An integrator of handling equipment moves heavy loads between factory halls and needs a trackless, battery-driven transfer cart that it can fit to one customer's site after another. Forklifts cross the same floors, so rails and trailing cables are out. The integrator sets its own cradles on a flat deck. Some customers forbid radio control, and others want the operator well clear of the load; both must be served. The battery must be reachable from the side with the load still on. The site's 5 t crane lifts the empty cart in. Work is indoors and dusty, at 5 to 40 °C. Emergency stops must meet EN ISO 13850.

The maker is a steel fabricator with a small machine shop, whose lathe takes shafts up to 500 mm long.

| Need | Target or limit |
|---|---|
| Payload | 10 t, centred across the deck, within 100 mm of its middle lengthwise |
| Deck | at least 4.5 x 1.8 m |
| Overall plan | at most 5.6 x 2.3 m |
| Deck height | at most 650 mm |
| Load held from sliding off sideways | 1.5 m clear width |
| Speed | stepless, to at least 18 m/min |
| Slope | starts loaded on 3 % |
| Turning end for end | within a 9 m circle |
| Floor | 15 mm step or dip under any wheel; 40 mm clearance |
| Stop from full speed, loaded | within 0.5 m |
| Supply, as on the sites' other carts | 48 V, 4.4 kW rated drive power |
| Driving on one charge, level floor | 3 h |
| Empty mass | at most 4.5 t |
| Volume | 40 a year |
| Cost to build | about 30,000 dollars |

# The design

**What 10 t asks of the floor contacts**

I allow 3.9 t for the cart. Gross weight is 13,900 kg x 9.81 = 136 kN. A 5,000 x 2,000 mm deck sits between the two plan limits.

**Turning 5 m of cart in a 9 m circle**

Two driven wheels at y = 1,250 steer by their speed difference; two casters swivel at y = -1,750. Turning about the drive axle's middle, the far corner sweeps √(1,000² + 3,750²) = 3,880 mm, a 7.8 m circle.

| Choice | Alternative | Why it loses |
|---|---|---|
| Two drives, two casters | One axle steered to 45° | 3 m wheelbase: corner radius 5.5 m, an 11 m circle |
| | Four steered drives | Doubles gearmotors and adds slewing gear; the cost aim rules it out |
| Deck on beams and girders | Plain 38 mm plate | 3.0 t for the plate alone, and 29 mm sag |
| Girders between the wheels | Girders above the wheels | 350 wheel + 300 girder + 120 beam = 770 mm high |
| | Girders along the edges | They would shut the battery in |
| Sprung casters | Rigid casters | On a warped floor one pair takes 60 kN; its tyres are rated 48 |

**Two girders down the middle**

Each girder is a box 150 wide and 300 deep, with 10 mm flanges and 8 mm webs. With the whole payload midway over the 3 m wheelbase, each sees 98 x 3 / 4 / 2 = 37 kN m. On a section modulus of 616 cm³ that is 60 MPa, with 1.4 mm sag.

Cross beams every 500 mm use the 10 mm deck as their top flange. A drive wheel loads two of them, 540 mm out from the girder: 53 kN / 2 x 0.54 m over flanges 110 mm apart puts about 130 MPa in the 100 x 10 flange, and a 20 kN sideways push at the floor, 0.49 m below, adds 45. S235 yields at 235.

Four posts, 80 mm square and 500 tall, leave 1,680 mm between them. On a 3 % cross slope the load pushes with 2.9 kN; at the top of one post that gives 44 MPa. Loads under 3.2 m long can miss a post, so a 60 x 60 x 8 angle runs along the deck between the posts on each side, 1,800 mm from the other. The same push at one point of its top edge gives 136 MPa; a 6 mm angle would yield.

**Drive units the lathe cannot make long**

Starting on 3 %, with 4 % rolling resistance, asks 136 x 0.07 x 0.175 / 2 = 0.83 kN m of each wheel. The spot turn governs: I estimate 2,050 to 2,700 N m while the casters swing round, still to be tested.

| Item | Gives |
|---|---|
| 2.2 kW motor, 14 N m, through 105:1 at 90 % | 1,320 N m to 15.7 m/min; 1,000 at full speed |
| Motor peak, 37.5 N m | 3,540 N m; the reducer is rated 3,700 |
| 1,970 rpm on a 350 mm wheel | 20.6 m/min |
| 27 N m spring brake | 2,800 N m at the wheel |

The 70 mm axle runs through wheel, two spherical roller bearings and the reducer's hollow shaft. At 630 mm it is too long for the lathe, so it is bought as ground 42CrMo4 shafting; bearings on adapter sleeves need no turned seats. With bearing centres 255 mm apart, 53 kN gives 3.4 kN m, and a 20 kN sideways push at the tread adds 1.75: about 170 MPa in bending at the key seat. Fatigue there, with the notch and the torque arm's pull, is still to be worked out.

A 330 mm torque arm takes 3,540 / 0.33 = 10.7 kN through a rubber bush. Two guard tubes under the girders clear the floor by 50 mm, the reducers by 55.

**Casters that keep bearing**

Two crowned wheels per caster roll round each other as it swivels. They sweep 351 mm; the girder's flange is 360 away. A leg pivots 210 mm ahead of the wheels and pushes ten disc springs 120 mm above its pivot. Fitted at 47 kN they balance 27 kN at the wheels, at 4.4 x (120/210)² = 1.4 kN/mm.

A 15 mm step under a whole pair shifts 7.5 x 1.4 = 11 kN between the casters. The worst loads are then:
- Drive tyre, going forward: 42 + 1 for the battery on one side + 1.5 for load offset + 8.5 = 53 kN, of 54.
- Caster pair, reversing: 30 + 2 + 11 = 43 kN, of 48.

A roller thrust bearing carries the weight. A taper bearing and nut hold the fork against tilt: if both drives stall against an obstacle at a caster, 40 kN x 0.43 m / 0.1 m pulls the nut with 170 kN. By its rating a standard 15 mm nut would have almost nothing in hand there. This one is 30 mm thick, and the pull shears its thread at 35 MPa, a fifth of what C45 yields at.

**Battery on the left, controls on the right**

Eight sealed 6 V blocks, 225 Ah, fit below the beams. Three-member slides draw their tray out 660 mm, so the inner row clears the deck by 25 mm. The control box draws out 440 mm while wired, because each cable hangs in a loop behind it.

Cables to the beacons and sensors at the ends run between the girders, through grommets in the ties; none crosses a turning joint. A pendant socket and a radio receiver are both fitted. A two-channel relay takes every stop button and drops contactor and brakes together.

**What 40 a year will pay for**

No piece justifies press tools. Stock sections, sawn and welded, make most of the frame.

| Pieces | Material | Process and what it asks |
|---|---|---|
| Beams, girder flats, hangers, side rails | S235 flat and angle | Sawn; stock widths, straight cuts |
| Deck halves, gussets, ties, seats | S235, 8 to 25 mm | Laser; gussets and ties have cut corners that clear the welds |
| Guard tubes | S355 | Sawn |
| Skirts, door, control box | DC01, 2 mm | Laser, folded where needed; 2 mm inside radius |
| Wheel centres, bearing housings | Ductile iron | Sand cast, machined; 1 to 3° draft |
| Fork, leg, caster plate | S355, 20 to 60 mm | Laser or flame-cut; bearing and pivot bores machined |
| Kingpins, pins, covers, spacers | C45 | Turned; pins hardened where bushes run |
| Cooling plate | Aluminium 6061-T6 | Laser, tapped |

Motors, reducers, brakes, bearings, kingpin nuts, tyres, slides, deck mats and switchgear are bought.

**Building it upside down, servicing it from the side**

The frame is welded on its upturned deck. Each girder is built aside, its bottom last. Drive units and casters are assembled on the bench and bolted up from below; the caster wheels go on once those bolts are tight. Battery, control box, door, skirts and deck mats follow. To tow a dead cart, the short skirt beside each brake lever comes off and the lever latches open.

**Check against the brief**

| Target | Verdict |
|---|---|
| 10 t payload | Static sums hold on a level floor; axle fatigue and frame welds are to be worked out, load test to come |
| Deck | Met: 5.0 x 2.0 m, with 1,800 mm between the rails |
| Overall plan | Met: 5,010 x 2,056 mm, over bracket screws and lifting lugs |
| Deck height | Met: 555 mm loaded, over the mats, and under 575 at the tail empty |
| Side restraint | Met: the posts, with 1,680 mm clear, hold loads of 3.2 m or longer, which reach them at both ends; shorter ones, which could slide out between the posts, meet the rails |
| Speed | Met: 20.6 m/min |
| 3 % slope | Met: 830 of 1,000 N m |
| 9 m circle | Met on size, 7.8 m; torque to be tested |
| 15 mm step or dip | Missed: a step under just one wheel of a caster's pair can put 43 kN on a tyre rated 24, and empty, one caster can hang clear. Under a drive wheel or a whole pair the loaded tyres stay within their ratings if the floor is otherwise level, but the drive tyres by only 2 %, on an estimated weight; climbing, at 44 kN x 71 mm = 3.1 of 3.5 kN m, is to be tested. Each caster's axle must rock sideways in its leg, so that a tyre takes 43 / 2 = 22 kN, and its springs need a softer start for the empty cart; travel, room beside the girder and a slimmer leg, now 5 mm from the tyres, have to be worked out |
| 40 mm clearance | Met: 50 mm on a level floor |
| Stop in 0.5 m | To be tested; 32 kN of braking gives under 0.1 m |
| 48 V, 4.4 kW | Met: two 2.2 kW motors |
| 3 h driving | To be tested; 136 kN x 0.04 x 0.34 m/s / 0.7 = 2.6 kW, or 8 of a nominal 10.8 kWh. Lead-acid gives less when emptied in 3 h, and less again at 5 °C: the maker's data must show 165 Ah at 55 A there, or larger blocks are needed |
| 4.5 t empty | Met by estimate, 3.9 t; to be weighed. That leaves the 5 t crane 1.1 t for its tackle; the lugs' strength, and a spreader to keep slings off the deck's edge, must be worked out before a lift |
| Battery access under load | Met: the tray draws out 660 mm, with 256 kg of blocks on slides rated 400 kg |
| Dust, 5 to 40 °C | To be tested; wheel, axle and swivel bearings are closed in, the casters' pivot bushes and the battery's slides are open |
| Wired and radio control | Met on the cart, by socket and receiver; pendant and transmitter are separate. Radio range from behind the steel skirts is to be tested, and an outside aerial added if it falls short |
| EN ISO 13850 | To be tested: the standard asks for yellow behind the stop button and the panel is dark, so a plain yellow plate, 90 mm across, stands between them; the stop circuit is to be tested |
| 40 a year | Not shown: it needs no dedicated press tooling, but the shop's hours per cart are to be worked out |
| 30,000 dollars | Not costed; served by passive casters, sawn stock and bought shafting |

Still open: the drive tyres have 2 % in hand on a 15 mm step, and none if the floor also slopes or the cart brakes hard there. Tyres of a higher load rating must replace them. Frame welds under a hard kerb blow are not yet worked out, and must be before a loaded cart runs. A spot turn on very grippy floor with the load toward the casters comes near peak torque; if the test asks for more, the gearmotors must be stronger. Emergency braking, at 32 / 136 = 0.24 of the weight, can shift a load on bare steel, so 5 mm anti-slip mats, sold for a friction of 0.6, are glued to the deck; on a dusty site they must be kept swept.

The model that follows still lacks the rocking axles, slimmer caster legs and softer springs. Each of them holds up its release, as do the drive tyres and the sums for welds and axles.

design.py (build123d, millimetres) builds the pieces and their assembly, and ends with product, the parts list, where each made piece names the folder of its shop programs. Its other words: bodies: what moves as one, the first standing still; joins: how the copies of a body hold; joints: a tree, each at 0 in the pose drawn; stops: copies that meet at the end of a range; loops: pins that close a linkage; couples: gears, screws, belts and cables; rolls: how it runs on the floor; springs: their two ends; cables: drawn only; order: each copy with the way it comes from, and how far; show: about six seconds of the product at work; along: threaded on before the wire is fixed; carries: the load of its use; yearly: how many are made in a year; spec: the ratings, loads, sizes and flows of such a product; drives: what moves each axis; tools: tool points with their payload. Part 1 of 4:

FILE: design.py
"""Trackless battery transfer cart, 10 t: a 5 x 2 m deck on two driven wheels and two swivel casters.

x runs across the deck and y along it; forward is +y, so that left is -x.
"""
import math

from build123d import *


SIDES = (-1, 1)
EDGE_BREAK = 0.3  # cut edges that lie open are broken before coating; it is drawn on skirts and door, and a general note for the other pieces

# ---------------------------------------------------------------- deck and beams
LENGTH, WIDTH, HEIGHT = 5000, 2000, 550
DECK_T, DECK_R = 10, 12  # the deck is two plates, butt-welded over the middle beam and ground flush
DECK_BREAK = 0.5  # on both edges of the deck's rim, and of the side beams' sawn ends
WEB_H, WEB_T, FLANGE_W, FLANGE_T = 100, 10, 100, 10  # each I-beam is two flats with the deck as its top flange
WEB_Z = HEIGHT - DECK_T - WEB_H
FRAME_Z = WEB_Z - FLANGE_T
SIDE_X = (WIDTH - FLANGE_W) / 2
END_Y = (LENGTH - FLANGE_W) / 2
BEAM_PITCH = 500
STATIONS = [k * BEAM_PITCH for k in range(-4, 5)]
BEAMS = [-END_Y, *STATIONS, END_Y]
POST, POST_WALL, POST_R, POST_H, POST_CAP_T = 80, 5, 8, 500, 5
POST_X, POST_YS = 880, (-1350, 1510)
VENT_D, VENT_OFFSET = 12, 22  # a hole in the deck vents and drains each post
SIDE_RAIL, SIDE_RAIL_X = (60, 8), 900  # an angle between the posts on each side holds loads that are too short to reach them
MAT, MAT_Y = (1600, 2400, 5), 1210  # two anti-slip mats, glued to the deck
LUG_Y, LUG_T, LUG_EYE_X, LUG_R, LUG_HOLE, LUG_FOOT = 1420, 20, 990, 38, 42, 30

# ---------------------------------------------------------------- girders and what hangs under the beams
GIRDER_X, GIRDER_W, GIRDER_H, GIRDER_INSET = 200, 150, 300, 10
PLATE_T, SNIPE = 8, 15
GIRDER_WEB_H = GIRDER_H - 2 * FLANGE_T
GIRDER_WEB_Z = FRAME_Z - FLANGE_T - GIRDER_WEB_H
GIRDER_WEB_L = 4940  # at the top; the ends are cut back at 45 degrees
GIRDER_FACE = GIRDER_W / 2 - GIRDER_INSET
GIRDER_ROOM = 2 * (GIRDER_FACE - PLATE_T)
GIRDER_OUT = GIRDER_X + GIRDER_FACE
CAP_L, CAP_INSET = 350, 12
TIE_HOLE, TIE_HOLE_Z = 50, 300
GUSSETS, GUSSET_T, GUSSET_TIP = (-1000, 1500, 2000), 10, 30
KNEES, KNEE = (-2000, -1500), 160  # short gussets, past which the caster wheels swing
STRINGER_X = 350
STRINGER_XS, STRINGER_YS = (-STRINGER_X, 0, STRINGER_X), (-1750, -1250, -750, 1250, 1750)  # the three middle bays stay open for the cables
BAY_Y, BAY_OUT = 500, 955
BAY_HOLE, BAY_HOLE_X, BAY_HOLE_Z = 106, 345, 278
WALL_UNIT_X, WALL_UNIT_Z, WALL_UNIT_PITCH = 870, 360, 100  # isolator on the left, radio receiver on the right
GUARD, GUARD_WALL, GUARD_R, GUARD_L = 80, 8, 12, 1240  # a square tube under the girders, ahead of and behind the gearmotors, meets whatever would not pass under them
GUARD_YS = (BAY_Y + (PLATE_T + GUARD) / 2, 1700)

# ---------------------------------------------------------------- skirts
CLEARANCE = 100
SKIN_T, SEAM = 2, 1
CLINCH_HOLE, CLINCH_D, CLINCH_H = 5.4, 7.9, 2  # self-clinching M4 nuts carry the screws in sheet
SKIRT_TOP = FRAME_Z - 2
HANGER, HANGER_T, FLAT_HANGER_T = 40, 6, 10  # angles, and a flat beside each caster; all are drilled on the welded frame, spotted through their skirts
HANGER_L = FRAME_Z - CLEARANCE
HANGER_Z = CLEARANCE + HANGER_L / 2
SCREW_EDGE, SKIRT_HOLE = 20, 7
SCREW_ZS = (CLEARANCE + SCREW_EDGE, FRAME_Z - SCREW_EDGE)
SKIN_X, SKIN_Y = WIDTH / 2 - SKIN_T, LENGTH / 2 - SKIN_T
SEAM_Y, CASTER_SCREW_Y, DRIVE_SCREW_Y, END_SCREW_X = 1000, -1665, 1775, 480
BACKING_YS, RIGHT_BACKING_YS = (-2080, -1340, 1540, 2130), (-680, 760)  # angles that back the long skirts against a knock
OPENING = (-240, 300)  # for the control box, on the right
BAY_VENT_YS, BAY_VENT_Z = (-1810, 1220), 270  # openings beside each wheel
BAY_VENT_EYE, BAY_VENT_RADII, BAY_VENT_BRIDGE, BAY_VENT_SLOT, BAY_VENT_RISE = 44, (58, 74), 8, (56, 22), 55
SLIT, SLIT_R, SLIT_HALF, SLIT_TOP, SLIT_SHOULDER = 3, 99, 119, 68, (22, 36)  # a slit in the shape of a wheel's bracket runs round them
SILL_Z, WINDOW_R = 234, 6
BEACON_X, BEACON_WINDOW, BEACON_BRACKET = -275, (85, 59), 70
SENSOR_X, SENSOR_WINDOW, SENSOR_BRACKET = 252, (66, 41), 54
SOCKET_Y = -548
SHELF_DEPTH, SHELF_LIP, SHELF_SCREW_DROP, SHELF_PITCH, DEVICE_DEPTH, DEVICE_TAP = 60, 22, 14, 32, 30, 10
SHELF_Z = SILL_Z + 2 * SKIN_T
BRACKET_WALLS = {w: [(270, SKIN_T, w, SHELF_LIP)] for w in (BEACON_BRACKET, SENSOR_BRACKET)}
KEEPER_T, KEEPER_W, KEEPER_Z, KEEPER_PITCH = 3, 56, 205, 30
KEEPER_WALLS = [(0, 35, KEEPER_W, 17.5)]

# ---------------------------------------------------------------- battery door
HINGE_X, HINGE_Y, HINGE_ZS = -WIDTH / 2 - 6, -440, (165, 340)
HINGE_L, KNUCKLE_D, LEAF_T, LEAF_W, HINGE_SCREW_X, HINGE_PITCH = 80, 10, 4, 40, 28, 50
JAMB_Y, DOOR_EDGE = HINGE_Y - KNUCKLE_D / 2, HINGE_Y + KNUCKLE_D / 2
DOOR_END, LATCH_HANGER_Y, DOOR_OPENS = 451, 465, 175
DOOR_WALLS = [(180, 0, SKIRT_TOP - CLEARANCE, 36)]
LATCH_Y, LATCH_Z, LATCH_BARREL, LATCH_PLAY = 405, 265, 16, 0.4
PANEL_THREAD, PANEL_HOLE = 22, 22.5

# ---------------------------------------------------------------- wheels
WHEEL_D, WHEEL_W, RIM_D, HUB_W = 350, 180, 270, 150
TWIN_D, TWIN_W, TWIN_RIM, TWIN_HUB = 300, 110, 230, 90  # each caster has two wheels, which roll round each other as it swivels
WHEELS = {"drive": (WHEEL_D, WHEEL_W, RIM_D, HUB_W), "caster": (TWIN_D, TWIN_W, TWIN_RIM, TWIN_HUB)}
AXLE_Z, TWIN_Z = WHEEL_D / 2, TWIN_D / 2
TYRE_BAND, RIM_T, HUB_D, DISC_T, POCKET_DRAFT, POCKET_R = 8, 18, 134, 24, 3, 10
POCKET_BREAK = 1  # where the turned faces of hub and rim meet the cast pocket
TYRE_PRESS = 0.09  # a band's bore is sold 0.16 under its nominal size, so the true fit is 0.25 tight
CROWN_R = 500  # the casters' treads are crowned, so that they scrub less as they swivel

# ---------------------------------------------------------------- drive units; lengths run outward from the wheel's middle
DRIVE_Y, DRIVE_X = 1250, 805
AXLE_D, AXLE_START, AXLE_END, AXLE_TAP, AXLE_LEAD = 70, -465, 165, 42, (0.4, 3)  # one length of precision shafting, bought stress-relieved and ground to h6, from the outer bearing through the reducer
HUB_BORE, HOLLOW_BORE = AXLE_D - 0.07, AXLE_D + 0.03  # the wheel is shrunk on, 0.05 to 0.07 tight, before it gets its tyre; the reducer's H7 bore slides on
BEARING_D, BEARING_OD, BEARING_W, BEARING_AT, FLOAT = 80, 140, 33, 111, 2  # 22216 K spherical roller bearing; the inner one floats
SLEEVE_TAPER, SLEEVE_TAIL, SLEEVE_NUT, SLEEVE_GRIP = 1 / 12, 9, (105, 17), 0.04  # adapter sleeve H316, with its KM16 nut and tab washer; drawn up, it grips the axle by that much
SPACER_D, SPACER_RECESS = 95, (85, 12)  # the ring between hub and bearing reaches over the sleeve's tail
HOUSING_SEAL, COVER_SEAL = (SPACER_D, 120, 12), (AXLE_D, 100, 10)  # DIN 3760 lip seals: shaft, seat and width
HOUSING_W, HOUSING_LIP, HOUSING_R, HOUSING_DRAFT = 66, 14, 95, 1
HOUSING_AT = {1: BEARING_AT - HOUSING_LIP, -1: BEARING_AT - HOUSING_LIP - FLOAT}  # the outer and the inner one
FOOT_L, FOOT_T, FOOT_PITCH, HOUSING_WAIST = 275, 30, 236, 170
LAND_FROM, LAND_R, LAND_DEPTH = 98, 9, 2  # milled lands under the bolts' washers
HOUSING_WINDOW, HOUSING_WINDOW_Y = (110, 76), 148
COVER_D, COVER_T, COVER_PCD, COVER_BOLTS, COVER_ROOM, COVER_TAP = 184, 16, 164, 6, 124, 18
NIPPLE_ANGLE = -30
DRIVE_SEAT_T, DRIVE_SEAT_FROM, DRIVE_SEAT_OUT, DRIVE_SEAT_NOTCH = 25, 970, 985, (950, 1050)
DRIVE_SEAT_Z = FRAME_Z - DRIVE_SEAT_T
HOUSING_H = DRIVE_SEAT_Z - AXLE_Z
STOP_L, STOP_W, STOP_T, STOP_GAP = 280, 20, 12, 1.5
KEYS = {"wheel": (20, 12, 140, 7.5, 4.9), "reducer": (20, 12, 220, 7.5, 4.9), "motor": (8, 7, 45, 4, 3.3), "brake": (6, 6, 18, 3.5, 2.8)}  # DIN 6885 A: width, height, length, depth in shaft and in hub
REDUCER_KEY_AT, MOTOR_KEY_AT, BRAKE_KEY_AT = -345, 32, -284
RATIO, REDUCER_AT, REDUCER_W, HOLLOW_D, HOLLOW_L, REDUCER_NOSE, REDUCER_PCD, REDUCER_BOLTS = 105, -355, 260, 100, 270, 280, 180, 6
REDUCER_X = DRIVE_X + REDUCER_AT
MOTOR_Y, MOTOR_Z = DRIVE_Y - REDUCER_NOSE, 200
MOTOR_FLANGE, MOTOR_PCD, MOTOR_SPIGOT, MOTOR_SHAFT, MOTOR_FLANGE_T = 250, 215, 180, 28, 15  # IEC 100 B5
MOTOR_D, MOTOR_L, MOTOR_STUB, TERMINAL_BACK, TERMINAL_RISE, TERMINAL_PITCH = 170, 270, 20, 190, 115, 40
BRAKE_D, BRAKE_L, BRAKE_PCD, ENCODER_D, ENCODER_L, ENCODER_PITCH, ENCODER_HUB = 150, 60, 132, 58, 32, 76, 10
RELEASE_L, RELEASE_AT, RELEASE_SWITCH = 500, 42, (34, 16, 20)  # for towing, the short skirt beside each hand release comes off (four screws) and the lever latches open; its switch then bars the drive
ARM_T, ARM_R, ARM_HOLE, ARM_L, ARM_EYE_R = 25, 110, 108, 330, 55  # on the reducer's face next to the bearing, where its force bends the axle least
ARM_AT = REDUCER_AT + REDUCER_W / 2
BUSH_D, BUSH_L, BUSH_SLEEVE, BUSH_FLANGE = 70, 80, (40, 90), (80, 3)  # 3.4 MPa on its rubber at the peak torque
TORQUE_LUG_T, TORQUE_LUG_R, TORQUE_LUG_FOOT, TORQUE_GUSSET = 25, 40, 100, GUSSETS[1]
END_PLATE_D, END_PLATE_T = 90, 22  # it spans the hollow shaft's bore under the full preload of its bolt

# ---------------------------------------------------------------- casters; heights are above the floor
CASTER_Y, CASTER_X, TRAIL, TWIN_X = -1750, 635, 180, 80  # the tyres sweep a radius of 351 between girder and skirt
ROLLER_D, ROLLER_OD, ROLLER_W = 55, 100, 31  # sealed 22211 spherical roller bearing
LEG_T, LEG_R, LEG_BOSS_R, LEG_EYE_R = 40, 55, 65, 33  # one leg, between the wheels; it is a bell crank that swings in the fork against a stack of disc springs
PIVOT_AHEAD, PIVOT_Z, SPRING_RISE, SWING = 30, 160, 120, (-4, 5)  # the wheels drop 15 and rise 18 from where they stand under the rated load
HORN_BACK, HORN_R = 100, 25  # at the top of that travel the leg's horn meets the crown
FORK_GAP, CHEEK_T, CHEEK_R, CHEEK_NECK, CHEEK_LAND = 140, 20, 50, 70, 15
LEG_HUB_D, LEG_HUB_L, PIVOT_D, PIVOT_L, PIVOT_BUSH, PIVOT_FLANGE = 90, 128, 50, 200, (60, 45), (75, 5)
HOLDER, HOLDER_PITCH, HOLDER_BITE, HOLDER_ANGLE = (30, 100, 8), 70, 9, 45  # axle holder DIN 15058: it lies in a slot of the pivot pin, which can neither turn nor slide
DISC_SPRING, DISCS, STACK_L = (125, 64, 7.5, 10.6), 10, 96  # DIN 2093 A 125 (outside, bore, thickness, free height), in series: 106 free, 47 kN as fitted
CLEVIS_D, CLEVIS_FROM, CLEVIS_TO, CLEVIS_FLOOR, CLEVIS_R, CLEVIS_PIN, EYE_BUSH_D = 88, -30, 72, 58, 10, (30, 134), 34  # along the spring rod, from its pin, which is pressed in and shut in between the cheeks
ROD_D, ROD_TAP, ROD_STROKE, SPRING_SEAT_T, ABUTMENT_T = 63, 48, 8.5, 20, 25  # with the wheels off the floor, the rod's end plate keeps the stack under 7 kN
CROWN_Z, CROWN_T, CROWN_D, CROWN_PITCH = 350, 28, 250, (80, 115)  # a socket on an extension reaches its screws between the cheeks
AXLE_FLATS, AXLE_HEAD = 60, 10
COLLAR_D, AXLE_THREAD, KINGPIN_THREAD = 68, 50, 80
LOCK_PITCH, LOCK_THREAD_L = {AXLE_THREAD: 1.5, KINGPIN_THREAD: 2}, {AXLE_THREAD: 17, KINGPIN_THREAD: 37}
LOCK_NUT = {AXLE_THREAD: (70, 11), KINGPIN_THREAD: (105, 30)}  # KM10, and one twice as thick as KM16
TAB_WASHER, TAB_W, TABS = {AXLE_THREAD: (61, 74, 1.25), KINGPIN_THREAD: (95, 112, 1.75)}, 6, 17  # MB10 and MB16: an outer tab is bent into the nut
INNER_TAB, TAB_SLOT = {AXLE_THREAD: (6, 2.5), KINGPIN_THREAD: (10, 3.5)}, {AXLE_THREAD: (7, 3.5, 21), KINGPIN_THREAD: (11, 4.5, 41)}  # the inner tab lies in a slot through the thread
ROLLER_SEAT = ROLLER_OD - 0.03  # N6: the outer rings turn under the load
PILOT_D, PILOT_L, KINGPIN_D, KINGPIN_FLANGE_T, KINGPIN_BODY = 60, 12, 245, 20, 44
KINGPIN_Z = CROWN_Z + CROWN_T
THRUST_D, THRUST_OD, THRUST_H, THRUST_WASHER = 180, 225, 34, 10  # 81136 cylindrical roller thrust bearing
TAPER_D, TAPER_OD, TAPER_H, CUP_H, CUP_RACE, CONE_RIB = 80, 125, 29, 22, (106, 118), 103  # 32016 X tapered roller bearing; with its nut it holds the fork against tilting
THRUST_Z = KINGPIN_Z + KINGPIN_FLANGE_T
TOP_PLATE, TOP_PLATE_T, TOP_PLATE_Z, TOP_PLATE_PITCH, TOP_PLATE_THROAT, TOP_PLATE_R = (310, 275), 60, 405, (260, 225), 114, 20
CASTER_SEAT_Z, SWIVEL_NIPPLE_Z = TOP_PLATE_Z + TOP_PLATE_T, 12
CUP_Z = CASTER_SEAT_Z - CUP_H
CASTER_SEAT_W, CASTER_SEAT_T, CASTER_SEAT_HOLE, SEAT_RIB_X, SEAT_RIB_T = 380, 20, TAPER_OD + 10, 95, 10
SEAT_RIB_H = HEIGHT - DECK_T - CASTER_SEAT_Z - CASTER_SEAT_T
BAY_SPAN = BEAM_PITCH - WEB_T

# ---------------------------------------------------------------- battery
BLOCK, POLE_X, POLE_H = (260, 180, 235), 95, 12
LINER_T, LINER_ROOM, LINER_H, LINER_L = 20, 15, 24, 200  # foam, squeezed by a quarter; blocks that are all 2 over size still clear the screw heads by 6.6
TRAY_X, TRAY_Z, TRAY_T, TRAY_H, TRAY_SIDE_H, TRAY_CORNER = -625, 152, 5, 105, 130, 36
TRAY_W, TRAY_L = 2 * (BLOCK[0] + LINER_ROOM + TRAY_T), 2 * (2 * BLOCK[1] + LINER_ROOM + TRAY_T)
TRAY_WALLS = [*[(turn, TRAY_W / 2, TRAY_L - 2 * TRAY_CORNER, TRAY_H) for turn in (0, 180)], *[(turn, TRAY_L / 2, TRAY_W - 2 * TRAY_CORNER, TRAY_SIDE_H) for turn in (90, 270)]]
TRAY_FRONT = TRAY_X - TRAY_W / 2
SLIDE_L, SLIDE_H, SLIDE_W, SLIDE_Z = 660, 80, 30, 195  # two telescopic slides, which lock in and out, bring both rows of blocks clear of the deck
SLIDE_XS, TRAY_SCREW_XS = (-280, -120, 120, 280), (-210, -70, 70, 210)
CARRIER, CARRIER_T, CARRIER_Z, CARRIER_BOLT = (50, 100), 8, 140, 29  # bolted down last, so that the tray itself sets the slides' spacing
CARRIER_Y = TRAY_L / 2 + SLIDE_W + CARRIER_T
TRAY_BEARER, TRAY_BEARER_T, TRAY_BEARER_BOLT, BEARER_PITCH = 50, 6, 28, 600
HANDLE_Z, HANDLE_PITCH, HANDLE_D, HANDLE_H = 180, 120, 14, 50
MAIN_FUSE, MAIN_FUSE_SIZE, UNIT_PITCH = (180, 208), (110, 36, 36), 130  # on the tray's front, next to the battery's plus pole
CONNECTOR, CONNECTOR_SIZE, CONNECTOR_PITCH, CONNECTOR_SCREW_X = (-190, 222), (80, 55, 25), 28, -25
CONNECTOR_MOUTH, CONNECTOR_MOUTH_X, PLUG_SHIFT = (34, 44, 18), 15, 35  # the angled plug is pulled toward the door before the tray is drawn
ROWS = [s * BLOCK[0] / 2 for s in SIDES]
BLOCK_YS = [(k - 1.5) * BLOCK[1] for k in range(4)]
BLOCK_TOP = TRAY_Z + TRAY_T + BLOCK[2]
STRAP_W, STRAP_T, STRAP_DROP, STRAP_SCREW_Z, STRAP_SETTING = 30, 3, 150, 262, 8  # long holes let each strap down on its blocks
STRAP_WALLS = [(turn, TRAY_L / 2 + STRAP_T, STRAP_W, STRAP_DROP) for turn in (90, 270)]

# ---------------------------------------------------------------- control box
SILL, SILL_T, RAIL_W, RAIL_T = 50, 5, 50, 10
SILL_TOP = CLEARANCE + SILL
SHELF_TOP = SILL_TOP + RAIL_T
PANEL_FACE, BOX_W, BOX_H = 985, 526, 200
BOX_D, BOX_LIP = 418, 32
BOX_FRONT, PANEL_W, PANEL_H = PANEL_FACE - SKIN_T, BOX_W + 2 * SKIN_T, BOX_H - SKIN_T  # the cover's front edge backs the panel against a blow on the stop button
PANEL_Z = SHELF_TOP + 2 * SKIN_T + PANEL_H / 2
BOX_X, BOX_Y, BOX_BACK = BOX_FRONT - BOX_D / 2, sum(OPENING) / 2, BOX_FRONT - BOX_D
BOX_WALLS = [(0, BOX_D / 2, BOX_W - 2, BOX_H), (180, BOX_D / 2, BOX_W - 2, BOX_H), (90, BOX_W / 2, 320, BOX_LIP), (270, BOX_W / 2, 320, BOX_LIP)]
LID_WALLS = [(turn, BOX_W / 2 + SKIN_T, BOX_D, BOX_H - 2) for turn in (90, 270)]
LID_SCREW_PITCH, LID_SCREW_Z = 280, 20
RUNNER_W, RUNNER_H, RUNNER_T, RAIL_PITCH = 65, 30, 5, 478  # it stands on two long rails, which slide on runners
BOX_TRAVEL, STOP_HOLE, STOP_BUSH, STOP_FLANGE = 440, 8.5, (14, RUNNER_T + 0.5), (32, 5)  # a flanged bush under each rail's tail runs in a slot of the runner: it holds the rail down, and stops it in and out
HATCH, HATCH_AT, PANEL_SCREWS = (460, 156), (35, 268), (496, 150)  # with the panel off, fuses, plugs and board are in reach
PANEL = {"Pendant socket": (-170, 265), "Buzzer": (0, 325), "Stop button": (0, 250), "Key switch": (85, 255), "Selector": (160, 255), "Reset button": (240, 300), "Horn button": (240, 215)}
METER, METER_D = (-90, 265), 52
STOP_PLATE = (90, 1.5)  # plain yellow, between the stop button and the dark panel
PENDANT_FLANGE, PENDANT_NECK, BRIDGING_PLUG = (32, 3), (24, 15), [(30, 16), (22, 30)]
# Inside the box
COOLER, COOLER_T = (390, 500), 8
COOLER_TOP = SHELF_TOP + SKIN_T + COOLER_T
BOX_SCREW_X, RAIL_YS = 970, [BOX_Y + s * RAIL_PITCH / 2 for s in SIDES]
COOLER_STUDS, STUD_L = (358, 300), 20  # flush-head studs leave the box's underside smooth
STUD_Z, LANE_Z = 245, 310
CONTROLLER_X, CONTROLLER_YS, CONTROLLER_HOLES = 695, (20, 190), (164, 130)
CONTACTOR, FUSE, CONVERTER, SAFETY_RELAY, SAFETY_RELAY_H = (715, -110), (715, -190), (865, -70), (865, -185), 60
FUSE_PITCH = 18
BOARD_AT, BOARD, BOARD_T, BOARD_CORNERS, SPACER_H = (858, 145), (140, 240), 1.6, (128, 228), 12
BOARD_TOP = COOLER_TOP + SPACER_H + BOARD_T
PLUG_X, UNIT_PLUG_X = 61, 38
FIELD_PLUGS = {"radio": 112, "charger": 146, "rear sensor": 160, "rear beacon": 174, "front sensor": 188, "front beacon": 203, "left brake": 219, "right brake": 239}
CONTACTOR_PLUG, UNIT_PLUGS = 58, {"safety relay": 58, "left controller": 108, "right controller": 188}
PANEL_PLUGS = {"supply": 46, "Pendant socket": 80, "Buzzer": 114, "Stop button": 132, "Key switch": 150, "Selector": 178, "Reset button": 207, "Horn button": 224}
MOTOR_STUD_X, MOTOR_STUD_Y, PLUS_X, MINUS_X, SIGNAL_X = 645, 25, 690, 730, 760
GLAND_D = 20
GLANDS = [(FUSE[1], STUD_Z), (-70, LANE_Z), *[(y + s * MOTOR_STUD_Y, STUD_Z) for y in CONTROLLER_YS for s in SIDES]]
ENCODER_PLUG_Y, PRECHARGE_Y, COMMAND_PLUG_Y, WINDING_PLUG_Y = 60, 20, -20, -60
ENTRY_Y, ENTRY, ENTRY_CUT, ENTRY_SCREWS = 165, (220, 50, 10), (190, 22), (204, 36)
LANES = {"left encoder": CONTROLLER_YS[0] + ENCODER_PLUG_Y, "charge minus": 98, "charge plus": 126, "left winding": 136, "right winding": 229, "right encoder": CONTROLLER_YS[1] + ENCODER_PLUG_Y, **FIELD_PLUGS}
SIGNAL_D, MOTOR_LEAD, BATTERY_LEAD, WIRE_D = 6, 9, 12, 4

# ---------------------------------------------------------------- the load: 2 t test weights (body, and the lifting ear at each end)
SHORT_WEIGHT, SHORT_EAR, EAR_SEAM_Y = (1070, 630, 295), (120, 600, 215), 100
LONG_WEIGHT, LONG_EAR = (1200, 590, 295), (125, 530, 230)
TALL_WEIGHT, TALL_EAR = (1110, 590, 335), (140, 560, 230)
PACKING = (1300, 500, 6)
NEAR_STACK, FAR_STACK, FAR_TOP_SHIFT = Pos(70, -680) * Rot(0, 0, 3), Pos(-55, 130) * Rot(0, 0, 2), Pos(55, 10)

BASE = (Align.CENTER, Align.CENTER, Align.MIN)
BELOW = (Align.CENTER, Align.CENTER, Align.MAX)
FLIP = Rot(0, 180, 0)


# ================================================================ features that many pieces share
def stair(start, *rows):
    """Corners (radius, z) of a stepped round; each row is a diameter and where it ends."""
    corners = []
    for d, end in rows:
        corners += [(d / 2, start), (d / 2, end)]
        start = end
    return corners


def section(outer, inner=None, edge=1):
    """Half section of a turned piece, with a lead-in chamfer on each free edge."""
    corners = outer + (inner or [(0, outer[0][1]), (0, outer[-1][1])])[::-1]
    points = []
    for before, at, after in zip(corners[-1:] + corners, corners, corners[1:] + corners[:1]):
        u, v = Vector(at) - Vector(before), Vector(after) - Vector(at)
        size = min(edge, 0.4 * u.length, 0.4 * v.length)
        if at[0] and size and u.cross(v).Z > 0:
            points += [tuple(Vector(at) - u.normalized() * size)[:2], tuple(Vector(at) + v.normalized() * size)[:2]]
        else:
            points.append(at)
    return points


def turn(points, mode=Mode.ADD):
    """Revolves a half section about z."""
    with BuildSketch(Plane.XZ) as half:
        Polygon(*points, align=None)
    revolve(half.sketch, Axis.Z, mode=mode)


def drill(d, places, depth=None, plane=Plane.XY):
    """Holes square to a plane: right through, or from the plane down to a depth."""
    with BuildSketch(plane) as holes:
        with Locations(*places):
            Circle(d / 2)
    extrude(holes.sketch, amount=-(depth or 60), both=depth is None, mode=Mode.SUBTRACT)


def blind_thread(d, pitch, places, depth, plane):
    """Tapped holes with their core drilled three pitches deeper."""
    drill(d, places, depth, plane)
    core, floor = (d - pitch) / 2, depth + 3 * pitch
    with Locations(*[plane.location * Pos(*p) for p in places]):
        Cylinder(core, floor, align=BELOW, mode=Mode.SUBTRACT)
    with Locations(*[plane.location * Pos(*p, -floor) for p in places]):
        Cone(0, core, 0.6 * core, align=BELOW, mode=Mode.SUBTRACT)


def circle(diameter, count, start=0):
    return [(diameter / 2 * math.cos(a), diameter / 2 * math.sin(a)) for a in (math.radians(start + 360 * k / count) for k in range(count))]


def grid(width, height, x=0, y=0):
    return [(x + i * width / 2, y + j * height / 2) for i in SIDES for j in SIDES]


def pair(pitch, x=0, y=0):
    return [(x + s * pitch / 2, y) for s in SIDES]


def tangent(point, r, side):
    """Where a line from a point touches a circle about the origin."""
    angle = math.atan2(point[1], point[0]) + side * math.acos(r / math.hypot(*point))
    return r * math.cos(angle), r * math.sin(angle)


def hull(*rounds):
    """Corners of the tangents round circles (x, y, radius) that are given anticlockwise."""
    corners = []
    for (x0, y0, r0), (x1, y1, r1) in zip(rounds, rounds[1:] + rounds[:1]):
        normal = math.atan2(y1 - y0, x1 - x0) - math.acos((r0 - r1) / math.hypot(x1 - x0, y1 - y0))
        corners += [(x + r * math.cos(normal), y + r * math.sin(normal)) for x, y, r in ((x0, y0, r0), (x1, y1, r1))]
    return corners


def fold(walls, t):
    """Folds walls up from a sheet on z = 0, with an inside radius of t and a relief at each end.

    A wall is the way it faces in degrees, how far out its outer face stands, its width and its height.
    """
    for way, reach, width, height in walls:
        root = reach - 2 * t
        with Locations(Rot(0, 0, way) * Pos(root, 0)):
            Box(60, width + 2 * t, t, align=(Align.MIN, Align.CENTER, Align.MIN), mode=Mode.SUBTRACT)
        with Locations(*[Rot(0, 0, way) * Pos(root - t, s * (width + t) / 2) for s in SIDES]):
            Cylinder(t / 2, t, align=BASE, mode=Mode.SUBTRACT)
            Box(t, t, t, align=(Align.MIN, Align.CENTER, Align.MIN), mode=Mode.SUBTRACT)
        with BuildSketch(Plane.XZ.rotated((0, 0, way))) as wall:
            with Locations((root, 2 * t)):
                Circle(2 * t)
                Circle(t, mode=Mode.SUBTRACT)
                Rectangle(2 * t, 2 * t, align=(Align.MIN, Align.MAX), mode=Mode.INTERSECT)
            with Locations((reach, 2 * t)):
                Rectangle(t, height - 2 * t, align=(Align.MAX, Align.MIN))
        extrude(wall.sketch, amount=width / 2, both=True)


def key_plane(key, d, at, way=1):
    """Floor of a key seat in a shaft along z, on its +x or -x side."""
    return Plane((way * (d / 2 - KEYS[key][3]), 0, at), x_dir=(0, 0, 1), z_dir=(way, 0, 0))


def key_seat(key, d, at, way=1):
    with BuildSketch(key_plane(key, d, at, way)) as seat:
        SlotOverall(KEYS[key][2], KEYS[key][0])
    extrude(seat.sketch, amount=KEYS[key][1], mode=Mode.SUBTRACT)


def keyway(key, d, start, end):
    with Locations((0, 0, start)):
        Box(d / 2 + KEYS[key][4], KEYS[key][0], end - start, align=(Align.MIN, Align.CENTER, Align.MIN), mode=Mode.SUBTRACT)


def flat_bar(width, thickness, length):
    with BuildPart() as bar:
        Box(width, length, thickness, align=BASE)
    return bar.part


def angle_bar(leg, t, length, height=None):
    """An angle along z, its heel on the axis; it is equal unless its height is given."""
    with BuildSketch() as angle:
        Polygon((0, 0), (leg, 0), (leg, t), (t, t), (t, height or leg), (0, height or leg), align=None)
    extrude(angle.sketch, amount=length / 2, both=True)


def plain_angle(leg, t, length):
    with BuildPart() as bar:
        angle_bar(leg, t, length)
    return bar.part


def round_piece(points):
    with BuildPart() as piece:
        turn(points)
    return piece.part


def ring(bore, outside, start, end, edge=0.5):
    return round_piece(section(stair(start, (outside, end)), stair(start, (bore, end)), edge))


# ================================================================ frame
def deck_half(post_y):
    with BuildPart() as deck:
        with BuildSketch() as plate:
            Rectangle(WIDTH, LENGTH / 2, align=(Align.CENTER, Align.MIN))
            fillet(plate.vertices().group_by(Axis.Y)[-1], DECK_R)
        extrude(amount=DECK_T)
        chamfer(deck.edges().filter_by(Plane.XY).filter_by_position(Axis.Y, 1, LENGTH), DECK_BREAK)
        drill(VENT_D, pair(2 * POST_X, 0, abs(post_y) + VENT_OFFSET))
    return deck.part


def make_rear_deck():
    return deck_half(POST_YS[0])


def make_front_deck():
    return deck_half(POST_YS[1])


def side_bar(width, height):
    """A flat whose sawn ends lie open at the cart's corners."""
    with BuildPart() as bar:
        Box(width, LENGTH, height, align=BASE)
        chamfer(bar.edges().filter_by(Axis.X if width > height else Axis.Z), DECK_BREAK)
    return bar.part


def make_side_web():
    return side_bar(WEB_T, WEB_H)


def make_side_flange():
    return side_bar(FLANGE_W, FLANGE_T)


def make_cross_web():
    return flat_bar(WEB_T, WEB_H, 2 * SIDE_X - WEB_T)


def make_cross_flange():
    return flat_bar(FLANGE_W, FLANGE_T, 2 * SIDE_X - FLANGE_W)


def make_stringer():
    return flat_bar(WEB_T, WEB_H, BAY_SPAN)


def make_post_rib():
    return flat_bar(WEB_T, WEB_H, SIDE_X - STRINGER_X - WEB_T)  # under each rear post, which stands between two beams


def make_tie_flange():
    return flat_bar(FLANGE_W, FLANGE_T, 2 * GIRDER_X - GIRDER_W)


def make_girder_top():
    return flat_bar(GIRDER_W, FLANGE_T, GIRDER_WEB_L + 2 * GIRDER_INSET)


def make_girder_bottom():
    return flat_bar(GIRDER_W, FLANGE_T, GIRDER_WEB_L - 2 * GIRDER_WEB_H + 2 * GIRDER_INSET)


def make_girder_web():
    top, foot = GIRDER_WEB_L / 2, GIRDER_WEB_L / 2 - GIRDER_WEB_H
    with BuildPart() as web:
        with BuildSketch(Plane.YZ):
            Polygon((-foot, 0), (foot, 0), (top, GIRDER_WEB_H), (-top, GIRDER_WEB_H), align=None)
        extrude(amount=PLATE_T / 2, both=True)
    return web.part


def sniped_plate(width, hole=0):
    """A plate between two girder webs; its cut corners clear the long welds."""
    with BuildPart() as plate:
        with BuildSketch() as outline:
            Rectangle(width, GIRDER_WEB_H, align=(Align.CENTER, Align.MIN))
            chamfer(outline.vertices(), SNIPE)
        extrude(amount=PLATE_T)
        if hole:
            drill(hole, [(0, TIE_HOLE_Z - GIRDER_WEB_Z)])
    return plate.part


def make_diaphragm():
    return sniped_plate(GIRDER_ROOM)


def make_girder_tie():
    return sniped_plate(2 * (GIRDER_X - GIRDER_FACE), TIE_HOLE)


def make_girder_cap():
    return flat_bar(GIRDER_ROOM, PLATE_T, CAP_L)


GIRDER_NOTCH = [(GIRDER_OUT + GIRDER_INSET + SNIPE, FRAME_Z), (GIRDER_OUT, FRAME_Z - GIRDER_INSET - SNIPE)]


def make_gusset():
    tip = SIDE_X - FLANGE_W / 2
    with BuildPart() as gusset:
        with BuildSketch():
            Polygon((GIRDER_OUT, GIRDER_WEB_Z + SNIPE), (GIRDER_OUT + GUSSET_TIP, GIRDER_WEB_Z + SNIPE), (tip, FRAME_Z - GUSSET_TIP), (tip, FRAME_Z), *GIRDER_NOTCH, align=None)
        extrude(amount=GUSSET_T)
    return gusset.part


def make_knee():
    foot, tip = FRAME_Z - KNEE, GIRDER_OUT + KNEE
    with BuildPart() as knee:
        with BuildSketch():
            Polygon((GIRDER_OUT, foot), (GIRDER_OUT + GUSSET_TIP, foot), (tip, FRAME_Z - GUSSET_TIP), (tip, FRAME_Z), *GIRDER_NOTCH, align=None)
        extrude(amount=GUSSET_T)
    return knee.part


WALL_HOLES = pair(WALL_UNIT_PITCH, WALL_UNIT_X, WALL_UNIT_Z)


def make_bay_wall():
    low = GIRDER_OUT + GIRDER_INSET + SNIPE
    with BuildPart() as wall:
        with BuildSketch():
            Polygon((GIRDER_OUT, GIRDER_WEB_Z + SNIPE), (low, GIRDER_WEB_Z), (low, CLEARANCE - 10), (BAY_OUT, CLEARANCE - 10), (BAY_OUT, FRAME_Z), *GIRDER_NOTCH, align=None)
        extrude(amount=PLATE_T)
        drill(BAY_HOLE, [(BAY_HOLE_X, BAY_HOLE_Z)])
        drill(5, WALL_HOLES)  # tapped M5
    return wall.part


BEARER_L, SILL_X = 2 * BAY_Y - PLATE_T, WIDTH / 2 - 5
RUNNER_L, RUNNER_X = SILL_X - SILL - GIRDER_OUT, (SILL_X - SILL + GIRDER_OUT) / 2
RUNNER_REACH = (OPENING[1] - OPENING[0] - RAIL_PITCH) / 2 + RUNNER_T
RUNNER_WALLS = [(90, RUNNER_REACH, RUNNER_L, RUNNER_H)]
BEARER_HOLES = [(TRAY_BEARER_BOLT, s * (CARRIER_Y - CARRIER_BOLT)) for s in SIDES]
SILL_HOLES = [(SILL_X - BOX_SCREW_X, BOX_Y - y) for y in RAIL_YS]


def make_battery_bearer():
    with BuildPart() as bar:
        angle_bar(TRAY_BEARER, TRAY_BEARER_T, BEARER_L)
        drill(10, BEARER_HOLES, plane=Plane.XZ)
    return bar.part


def make_box_runner():
    """From the middle of its slot."""
    with BuildPart() as runner:
        with Locations((0, RUNNER_REACH)):
            Box(RUNNER_L, RUNNER_W, RUNNER_T, align=(Align.CENTER, Align.MAX, Align.MIN))
        fold(RUNNER_WALLS, RUNNER_T)
        with BuildSketch():
            SlotOverall(BOX_TRAVEL + STOP_BUSH[0] + 2, STOP_BUSH[0] + 2)
        extrude(amount=RUNNER_T, mode=Mode.SUBTRACT)
    return runner.part


def make_drive_guard():
    with BuildPart() as guard:
        with BuildSketch():
            RectangleRounded(GUARD, GUARD, GUARD_R)
            RectangleRounded(GUARD - 2 * GUARD_WALL, GUARD - 2 * GUARD_WALL, GUARD_R - GUARD_WALL, mode=Mode.SUBTRACT)
        extrude(amount=GUARD_L / 2, both=True)
    return guard.part


def make_sill():
    with BuildPart() as bar:
        angle_bar(SILL, SILL_T, OPENING[1] - OPENING[0])
        drill(9, SILL_HOLES, plane=Plane.XZ)
    return bar.part


HOUSING_BOLTS = [(DRIVE_X + way * (HOUSING_AT[way] + HOUSING_W / 2), DRIVE_Y + s * FOOT_PITCH / 2) for way in SIDES for s in SIDES]


def make_drive_seat():
    inside, end = GIRDER_X + GIRDER_W / 2 + SNIPE, DRIVE_Y + BAY_SPAN / 2
    notch_x, notch_y = DRIVE_SEAT_NOTCH
    with BuildPart() as seat:
        with BuildSketch() as plate:
            Polygon((inside, DRIVE_SEAT_FROM), (notch_x, DRIVE_SEAT_FROM), (notch_x, notch_y), (DRIVE_SEAT_OUT, notch_y), (DRIVE_SEAT_OUT, end), (inside, end), align=None)
            fillet(plate.vertices().sort_by_distance((notch_x, notch_y))[0], 15)
        extrude(amount=DRIVE_SEAT_T)
        drill(20, HOUSING_BOLTS)  # tapped M20
    return seat.part


def make_shear_stop():
    return flat_bar(STOP_W, STOP_T, STOP_L)


def make_torque_lug():
    """x along the cart and y up, from the bolt; it stands against a gusset, under that gusset's beam."""
    back, top = TORQUE_GUSSET + GUSSET_T / 2 - DRIVE_Y - ARM_L, FRAME_Z - AXLE_Z
    heel, toe = (back, TORQUE_LUG_FOOT), (back + (FLANGE_W - GUSSET_T) / 2, top)
    with BuildPart() as lug:
        with BuildSketch():
            Circle(TORQUE_LUG_R)
            Polygon(tangent(toe, TORQUE_LUG_R, -1), toe, (back + SNIPE, top), (back, top - SNIPE), heel, tangent(heel, TORQUE_LUG_R, 1), align=None)
        extrude(amount=TORQUE_LUG_T)
        drill(24, [(0, 0)])  # tapped M24
    return lug.part


def make_caster_seat():
    with BuildPart() as seat:
        Box(CASTER_SEAT_W, BAY_SPAN, CASTER_SEAT_T, align=BASE)
        drill(CASTER_SEAT_HOLE, [(0, 0)])
        drill(20, grid(*TOP_PLATE_PITCH))  # tapped M20
    return seat.part


def make_seat_rib():
    return flat_bar(SEAT_RIB_T, SEAT_RIB_H, BAY_SPAN)


def make_lifting_lug():
    root = SIDE_X + WEB_T / 2 - LUG_EYE_X
    with BuildPart() as lug:
        with BuildSketch():
            with BuildLine():
                Polyline((root + LUG_FOOT, WEB_H / 2), (root, WEB_H / 2), (root, -WEB_H / 2), (root + LUG_FOOT, -WEB_H / 2))
                lean = math.atan2(WEB_H / 2, root + LUG_FOOT) - math.acos(LUG_R / math.hypot(WEB_H / 2, root + LUG_FOOT))
                x, y = LUG_R * math.cos(lean), LUG_R * math.sin(lean)
                Line((root + LUG_FOOT, -WEB_H / 2), (x, -y))
                ThreePointArc((x, -y), (LUG_R, 0), (x, y))
                Line((x, y), (root + LUG_FOOT, WEB_H / 2))
            make_face()
            Circle(LUG_HOLE / 2, mode=Mode.SUBTRACT)
        extrude(amount=LUG_T)
    return lug.part


def make_post():
    with BuildPart() as post:
        with BuildSketch():
            RectangleRounded(POST, POST, POST_R)
            RectangleRounded(POST - 2 * POST_WALL, POST - 2 * POST_WALL, POST_R - POST_WALL, mode=Mode.SUBTRACT)
        extrude(amount=POST_H - POST_CAP_T)
    return post.part


def make_side_rail():
    return plain_angle(*SIDE_RAIL, POST_YS[1] - POST_YS[0] - POST)


def make_post_cap():
    with BuildPart() as cap:
        with BuildSketch():
            RectangleRounded(POST, POST, POST_R)
        extrude(amount=POST_CAP_T)
    return cap.part


def hanger(face_zs=(), side_zs=(), side_d=6):
    """A skirt hanger, tapped M6 in the leg that lies against the skirt."""
    with BuildPart() as bar:
        angle_bar(HANGER, HANGER_T, HANGER_L)
        drill(6, [(SCREW_EDGE, z - HANGER_Z) for z in (*SCREW_ZS, *face_zs)], plane=Plane.XZ)
        if side_zs:
            drill(side_d, [(SCREW_EDGE, z - HANGER_Z) for z in side_zs], plane=Plane.YZ)
    return bar.part


HINGE_SCREW_ZS = [z + s * HINGE_PITCH / 2 for z in HINGE_ZS for s in SIDES]
KEEPER_ZS = [KEEPER_Z + s * KEEPER_PITCH / 2 for s in SIDES]


def make_hanger():
    return hanger()


def make_flat_hanger():
    with BuildPart() as bar:
        Box(HANGER, FLAT_HANGER_T, HANGER_L, align=(Align.CENTER, Align.MIN, Align.CENTER))
        drill(6, [(0, z - HANGER_Z) for z in SCREW_ZS], plane=Plane.XZ)  # tapped M6
    return bar.part


def make_backing_angle():
    return plain_angle(HANGER, HANGER_T, HANGER_L)


def make_corner_hanger():
    return hanger(side_zs=SCREW_ZS)


def make_hinge_hanger():
    return hanger(side_zs=HINGE_SCREW_ZS, side_d=5.5)


def make_keeper_hanger():
    return hanger(face_zs=[2 * HANGER_Z - z for z in KEEPER_ZS])  # it hangs end for end


# ================================================================ skirts; each lies flat, x along its wall and y up
def skirt(start, end, screws):
    with BuildSketch() as sheet:
        Polygon((start, CLEARANCE), (end, CLEARANCE), (end, SKIRT_TOP), (start, SKIRT_TOP), align=None)
        with Locations(*[(x, z) for x in screws for z in SCREW_ZS]):
            Circle(SKIRT_HOLE / 2, mode=Mode.SUBTRACT)
    extrude(sheet.sketch, amount=SKIN_T)


def lies_open(wire):
    """Every cut in a skirt but its screw holes."""
    return wire.bounding_box().diagonal > 2 * SKIRT_HOLE


def break_edges(sheet):
    """Chamfers the cut edges that a hand meets."""
    wires = [wire for face in sheet.faces().filter_by(Plane.XY) for wire in face.wires() if lies_open(wire)]
    chamfer([edge for wire in wires for edge in wire.edges()], EDGE_BREAK)


def window(x, size):
    with BuildSketch() as opening:
        with Locations((x, SILL_Z + size[1] / 2)):
            RectangleRounded(*size, WINDOW_R)
    extrude(opening.sketch, amount=SKIN_T, mode=Mode.SUBTRACT)
    drill(CLINCH_HOLE, pair(SHELF_PITCH, x, SHELF_Z - SHELF_SCREW_DROP))


def bay_vent(x):
    inner, outer = BAY_VENT_RADII
    with BuildSketch(Plane.XY.shift_origin((x, BAY_VENT_Z))) as vent:
        Circle(outer)
        Circle(inner, mode=Mode.SUBTRACT)
        Rectangle(2 * outer + 2, outer + 1, align=(Align.CENTER, Align.MAX), mode=Mode.INTERSECT)
        Rectangle(BAY_VENT_BRIDGE, 3 * outer, mode=Mode.SUBTRACT)
        Circle(BAY_VENT_EYE / 2)
        with Locations((0, BAY_VENT_RISE)):
            Rectangle(*BAY_VENT_SLOT)
    extrude(vent.sketch, amount=SKIN_T, mode=Mode.SUBTRACT)
    flank = [(SLIT_R, 0), (SLIT_R, SLIT_SHOULDER[0]), (SLIT_HALF, SLIT_SHOULDER[1]), (SLIT_HALF, SLIT_TOP)]
    with BuildSketch(Plane.XY.shift_origin((x, BAY_VENT_Z))) as slit:
        with BuildLine():
            Polyline(*flank, *[(-r, z) for r, z in flank[::-1]])
            ThreePointArc((-SLIT_R, 0), (0, -SLIT_R), (SLIT_R, 0))
        offset(make_face(), -SLIT, kind=Kind.INTERSECTION, mode=Mode.SUBTRACT)
        with Locations((0, SLIT_TOP)):
            Rectangle(BAY_VENT_SLOT[0] + 2 * BAY_VENT_BRIDGE, 4 * SLIT, mode=Mode.SUBTRACT)
        with PolarLocations(SLIT_R, 2, 225, 180):
            Rectangle(4 * SLIT, BAY_VENT_BRIDGE, mode=Mode.SUBTRACT)
    extrude(slit.sketch, amount=SKIN_T, mode=Mode.SUBTRACT)


def make_caster_skirt():
    with BuildPart() as sheet:
        skirt(-SKIN_Y, -SEAM_Y - SEAM, [-SKIN_Y + SCREW_EDGE, CASTER_SCREW_Y, -SEAM_Y - SCREW_EDGE])
        bay_vent(BAY_VENT_YS[0])
        break_edges(sheet)
    return sheet.part


def make_drive_skirt():
    with BuildPart() as sheet:
        skirt(SEAM_Y + SEAM, SKIN_Y, [SEAM_Y + SCREW_EDGE, DRIVE_SCREW_Y, SKIN_Y - SCREW_EDGE])
        bay_vent(BAY_VENT_YS[1])
        break_edges(sheet)
    return sheet.part


def make_hinge_skirt():
    edge = DOOR_EDGE - 2 * SEAM
    with BuildPart() as sheet:
        skirt(-SEAM_Y + SEAM, edge, [-SEAM_Y + SCREW_EDGE, JAMB_Y - SCREW_EDGE])
        with Locations(*[(edge, z) for z in HINGE_ZS]):
            Box(2 * (edge - JAMB_Y + SEAM), HINGE_L + 2 * SEAM, SKIN_T, align=BASE, mode=Mode.SUBTRACT)
        break_edges(sheet)
    return sheet.part


def make_latch_skirt():
    with BuildPart() as sheet:
        skirt(DOOR_END + 2 * SEAM, SEAM_Y - SEAM, [LATCH_HANGER_Y, SEAM_Y - SCREW_EDGE])
        break_edges(sheet)
    return sheet.part

def make_socket_skirt():
    with BuildPart() as sheet:
        skirt(-SEAM_Y + SEAM, OPENING[0], [-SEAM_Y + SCREW_EDGE, OPENING[0] - SCREW_EDGE])
        window(SOCKET_Y, SENSOR_WINDOW)
        drill(SKIRT_HOLE, [(OPENING[0] - SCREW_EDGE, z) for z in KEEPER_ZS])
        break_edges(sheet)
    return sheet.part


def make_panel_skirt():
    with BuildPart() as sheet:
        skirt(OPENING[1], SEAM_Y - SEAM, [OPENING[1] + SCREW_EDGE, SEAM_Y - SCREW_EDGE])
        break_edges(sheet)
    return sheet.part


def make_beacon_skirt():
    with BuildPart() as sheet:
        skirt(-SKIN_X, -SEAM, [-SKIN_X + SCREW_EDGE, -END_SCREW_X, -SCREW_EDGE])
        window(BEACON_X, BEACON_WINDOW)
        break_edges(sheet)
    return sheet.part


def make_sensor_skirt():
    with BuildPart() as sheet:
        skirt(SEAM, SKIN_X, [SCREW_EDGE, END_SCREW_X, SKIN_X - SCREW_EDGE])
        window(SENSOR_X, SENSOR_WINDOW)
        break_edges(sheet)
    return sheet.part


DOOR_Z = (CLEARANCE + SKIRT_TOP) / 2


def folded_door():
    """The door as it leaves the brake."""
    with BuildPart() as door:
        Box(DOOR_END - DOOR_EDGE, SKIRT_TOP - CLEARANCE, SKIN_T, align=(Align.MIN, Align.CENTER, Align.MIN))
        fold(DOOR_WALLS, SKIN_T)
        drill(PANEL_HOLE, [(LATCH_Y - DOOR_EDGE, LATCH_Z - DOOR_Z)])
        drill(4.5, [(z - DOOR_Z, HINGE_X + HINGE_SCREW_X + WIDTH / 2) for z in HINGE_SCREW_ZS], plane=Plane.YZ)
    return door.part


def make_battery_door():
    with BuildPart() as door:
        add(folded_door())
        rim = [*door.faces().filter_by(Plane.XZ), door.faces().sort_by(Axis.X)[-1], door.faces().sort_by(Axis.Z)[-1]]
        chamfer([edge for face in rim for edge in face.edges() if not math.isclose(edge.length, SKIN_T)], EDGE_BREAK)
    return door.part


def bracket(width):
    """A shelf that reaches in through a window; its lip is screwed to the outside of the skirt."""
    with BuildPart() as shelf:
        Box(width, SHELF_DEPTH, SKIN_T, align=(Align.CENTER, Align.MIN, Align.MIN))
        fold(BRACKET_WALLS[width], SKIN_T)
        drill(4.5, pair(SHELF_PITCH, 0, DEVICE_DEPTH))
        drill(4.5, pair(SHELF_PITCH, 0, SHELF_SCREW_DROP), plane=Plane.XZ)
    return shelf.part


def make_beacon_bracket():
    return bracket(BEACON_BRACKET)


def make_sensor_bracket():
    return bracket(SENSOR_BRACKET)


def make_box_keeper():
    with BuildPart() as keeper:
        with Locations((-15, 0)):
            Box(50, KEEPER_W, KEEPER_T, align=(Align.MIN, Align.CENTER, Align.MIN))
        fold(KEEPER_WALLS, KEEPER_T)
        drill(SKIRT_HOLE, [(0, z - KEEPER_Z) for z in KEEPER_ZS])
    return keeper.part


# ================================================================ wheels and drive unit
WHEEL_BORES = {
    "drive": stair(-HUB_W / 2, (HUB_BORE, HUB_W / 2)),
    "caster": stair(-TWIN_HUB / 2, (ROLLER_SEAT, ROLLER_W - TWIN_HUB / 2), (ROLLER_OD - 10, TWIN_HUB / 2 - ROLLER_W), (ROLLER_SEAT, TWIN_HUB / 2)),
}
HUB_STEP = HUB_D / 2 + 12  # in the pocket, where the rim's face steps down to the hub's


def wheel_pockets(kind, stock=0):
    """The cast hollow between hub and rim, on both faces."""
    _, width, rim_d, hub_w = WHEELS[kind]
    lean, top = math.tan(math.radians(POCKET_DRAFT)), width / 2 + stock
    hub, rim = [lambda z: (HUB_D / 2 + (hub_w / 2 - z) * lean, z), lambda z: (rim_d / 2 - RIM_T - (width / 2 - z) * lean, z)]
    with BuildSketch(Plane.XZ) as pocket:
        Polygon(hub(DISC_T / 2), rim(DISC_T / 2), rim(top), hub(top), align=None)
        fillet(pocket.vertices().group_by(Axis.Y)[0], POCKET_R)
        mirror(about=Plane.XZ)
    revolve(pocket.sketch, Axis.Z, mode=Mode.SUBTRACT)


def wheel_section(kind):
    _, width, rim_d, hub_w = WHEELS[kind]
    faces = [(HUB_STEP, z / 2) for z in (-width, -hub_w, hub_w, width)]
    return section(stair(-width / 2, (rim_d + TYRE_PRESS, width / 2)), faces[:2] + WHEEL_BORES[kind] + faces[2:])


def wheel_centre(kind):
    _, width, rim_d, hub_w = WHEELS[kind]
    turn(wheel_section(kind))
    wheel_pockets(kind)
    for r, face, into in ((rim_d / 2 - RIM_T, width / 2, POCKET_BREAK), (HUB_D / 2, hub_w / 2, -POCKET_BREAK)):
        for s in SIDES:
            turn([(r - into, s * (face - 2 * POCKET_BREAK)), (r + into, s * face), (r - into, s * face)], Mode.SUBTRACT)


def make_drive_wheel():
    with BuildPart() as wheel:
        wheel_centre("drive")
        keyway("wheel", AXLE_D, -HUB_W / 2, HUB_W / 2)
    return wheel.part


def make_caster_wheel():
    with BuildPart() as wheel:
        wheel_centre("caster")
    return wheel.part


AXLE = [(AXLE_D / 2 - AXLE_LEAD[0], AXLE_START), (AXLE_D / 2, AXLE_START + AXLE_LEAD[1]), (AXLE_D / 2, AXLE_END - AXLE_LEAD[1]), (AXLE_D / 2 - AXLE_LEAD[0], AXLE_END)]
AXLE_KEYS = {"wheel": 0, "reducer": REDUCER_KEY_AT}
SPACER_L = BEARING_AT - HUB_W / 2
SPACER = section(stair(0, (SPACER_D, SPACER_L)), stair(0, (AXLE_D + 0.1, SPACER_L - SPACER_RECESS[1]), (SPACER_RECESS[0], SPACER_L)), 0.5)
END_PLATE = section(stair(0, (END_PLATE_D, END_PLATE_T)), stair(0, (22, END_PLATE_T)), 0.5)
SPIGOT_D, SPIGOT_L = BEARING_OD - 0.08, HOUSING_W - HOUSING_LIP - BEARING_W
BLIND_COVER = section(stair(0.2 - SPIGOT_L, (SPIGOT_D, 0), (COVER_D, COVER_T)), stair(0.2 - SPIGOT_L, (COVER_ROOM, 6), (0, COVER_T)))
SEAL_COVER = section(stair(2 * FLOAT - SPIGOT_L, (SPIGOT_D, 0), (COVER_D, COVER_T)),
                     stair(2 * FLOAT - SPIGOT_L, (COVER_ROOM, FLOAT + 0.5), (AXLE_D + 4, COVER_T - COVER_SEAL[2] - 1), (COVER_SEAL[1], COVER_T)))


def make_drive_axle():
    with BuildPart() as axle:
        turn([(0, AXLE_START), *AXLE, (0, AXLE_END)])
        for key, at in AXLE_KEYS.items():
            key_seat(key, AXLE_D, at)
        blind_thread(20, 2.5, [(0, 0)], AXLE_TAP, Plane((0, 0, AXLE_START), z_dir=(0, 0, -1)))
    return axle.part


def make_wheel_spacer():
    return round_piece(SPACER)


def make_end_plate():
    return round_piece(END_PLATE)


def cover(points):
    with BuildPart() as lid:
        turn(points)
        drill(9, circle(COVER_PCD, COVER_BOLTS))
    return lid.part


def make_blind_cover():
    return cover(BLIND_COVER)


def make_seal_cover():
    return cover(SEAL_COVER)


NIPPLE = Pos(0, 0, HOUSING_W / 2) * Rot(0, 0, NIPPLE_ANGLE) * Pos(HOUSING_R, 0) * Rot(0, 90, 0)


def housing_casting(stock=0):
    """The housing as cast, parted at mid width; stock lies on its foot and on its cover face."""
    under, half = HOUSING_H - FOOT_T - LAND_DEPTH, HOUSING_W / 2
    with BuildSketch(Plane.XY.offset(half)) as outline:
        Circle(HOUSING_R)
        Rectangle(HOUSING_WAIST, under, align=(Align.CENTER, Align.MIN))
        with Locations((0, under)):
            Rectangle(FOOT_L, HOUSING_H - under + stock, align=(Align.CENTER, Align.MIN))
        fillet(outline.vertices().filter_by_position(Axis.Y, under - 1, under + 1), 6)
    extrude(outline.sketch, amount=half + stock, taper=HOUSING_DRAFT)
    extrude(outline.sketch, amount=-half, taper=HOUSING_DRAFT)
    for z, way in ((0, 1), (HOUSING_W + stock, -1)):
        grow = 2 * abs(z - half) * math.tan(math.radians(2 * HOUSING_DRAFT))
        with BuildSketch(Plane.XY.offset(z)) as opening:
            with Locations((0, HOUSING_WINDOW_Y)):
                RectangleRounded(HOUSING_WINDOW[0] + grow, HOUSING_WINDOW[1] + grow, 20 + grow / 2)
        extrude(opening.sketch, amount=way * abs(z - half), taper=2 * HOUSING_DRAFT, mode=Mode.SUBTRACT)


def make_bearing_housing():
    with BuildPart() as housing:
        housing_casting(2)
        with Locations((0, -HOUSING_R - 5, 0)):
            Box(FOOT_L + 10, HOUSING_H + HOUSING_R + 5, HOUSING_W, align=(Align.CENTER, Align.MIN, Align.MIN), mode=Mode.INTERSECT)
        seat, lip = BEARING_OD / 2, HOUSING_SEAL[1] / 2
        turn([(0, 0), (lip + 1, 0), (lip, 1), (lip, HOUSING_LIP), (seat, HOUSING_LIP), (seat, HOUSING_W - 1), (seat + 1, HOUSING_W), (0, HOUSING_W)], Mode.SUBTRACT)
        blind_thread(8, 1.25, circle(COVER_PCD, COVER_BOLTS), COVER_TAP, Plane.XY.offset(HOUSING_W))
        underside, bolts = Plane.XZ.offset(FOOT_T - HOUSING_H), pair(FOOT_PITCH, 0, HOUSING_W / 2)
        drill(22, bolts, plane=underside)
        with BuildSketch() as lands:
            with Locations(*pair(2 * LAND_FROM + FOOT_L, 0, HOUSING_H - FOOT_T - LAND_R)):
                SlotCenterToCenter(FOOT_L, 2 * LAND_R)
        extrude(lands.sketch, amount=HOUSING_W, mode=Mode.SUBTRACT)
        drill(6, [(0, 0)], 10, Plane(NIPPLE))  # tapped M6 for the grease nipple
        drill(5, [(0, 0)], 30, Plane(NIPPLE))
    return housing.part
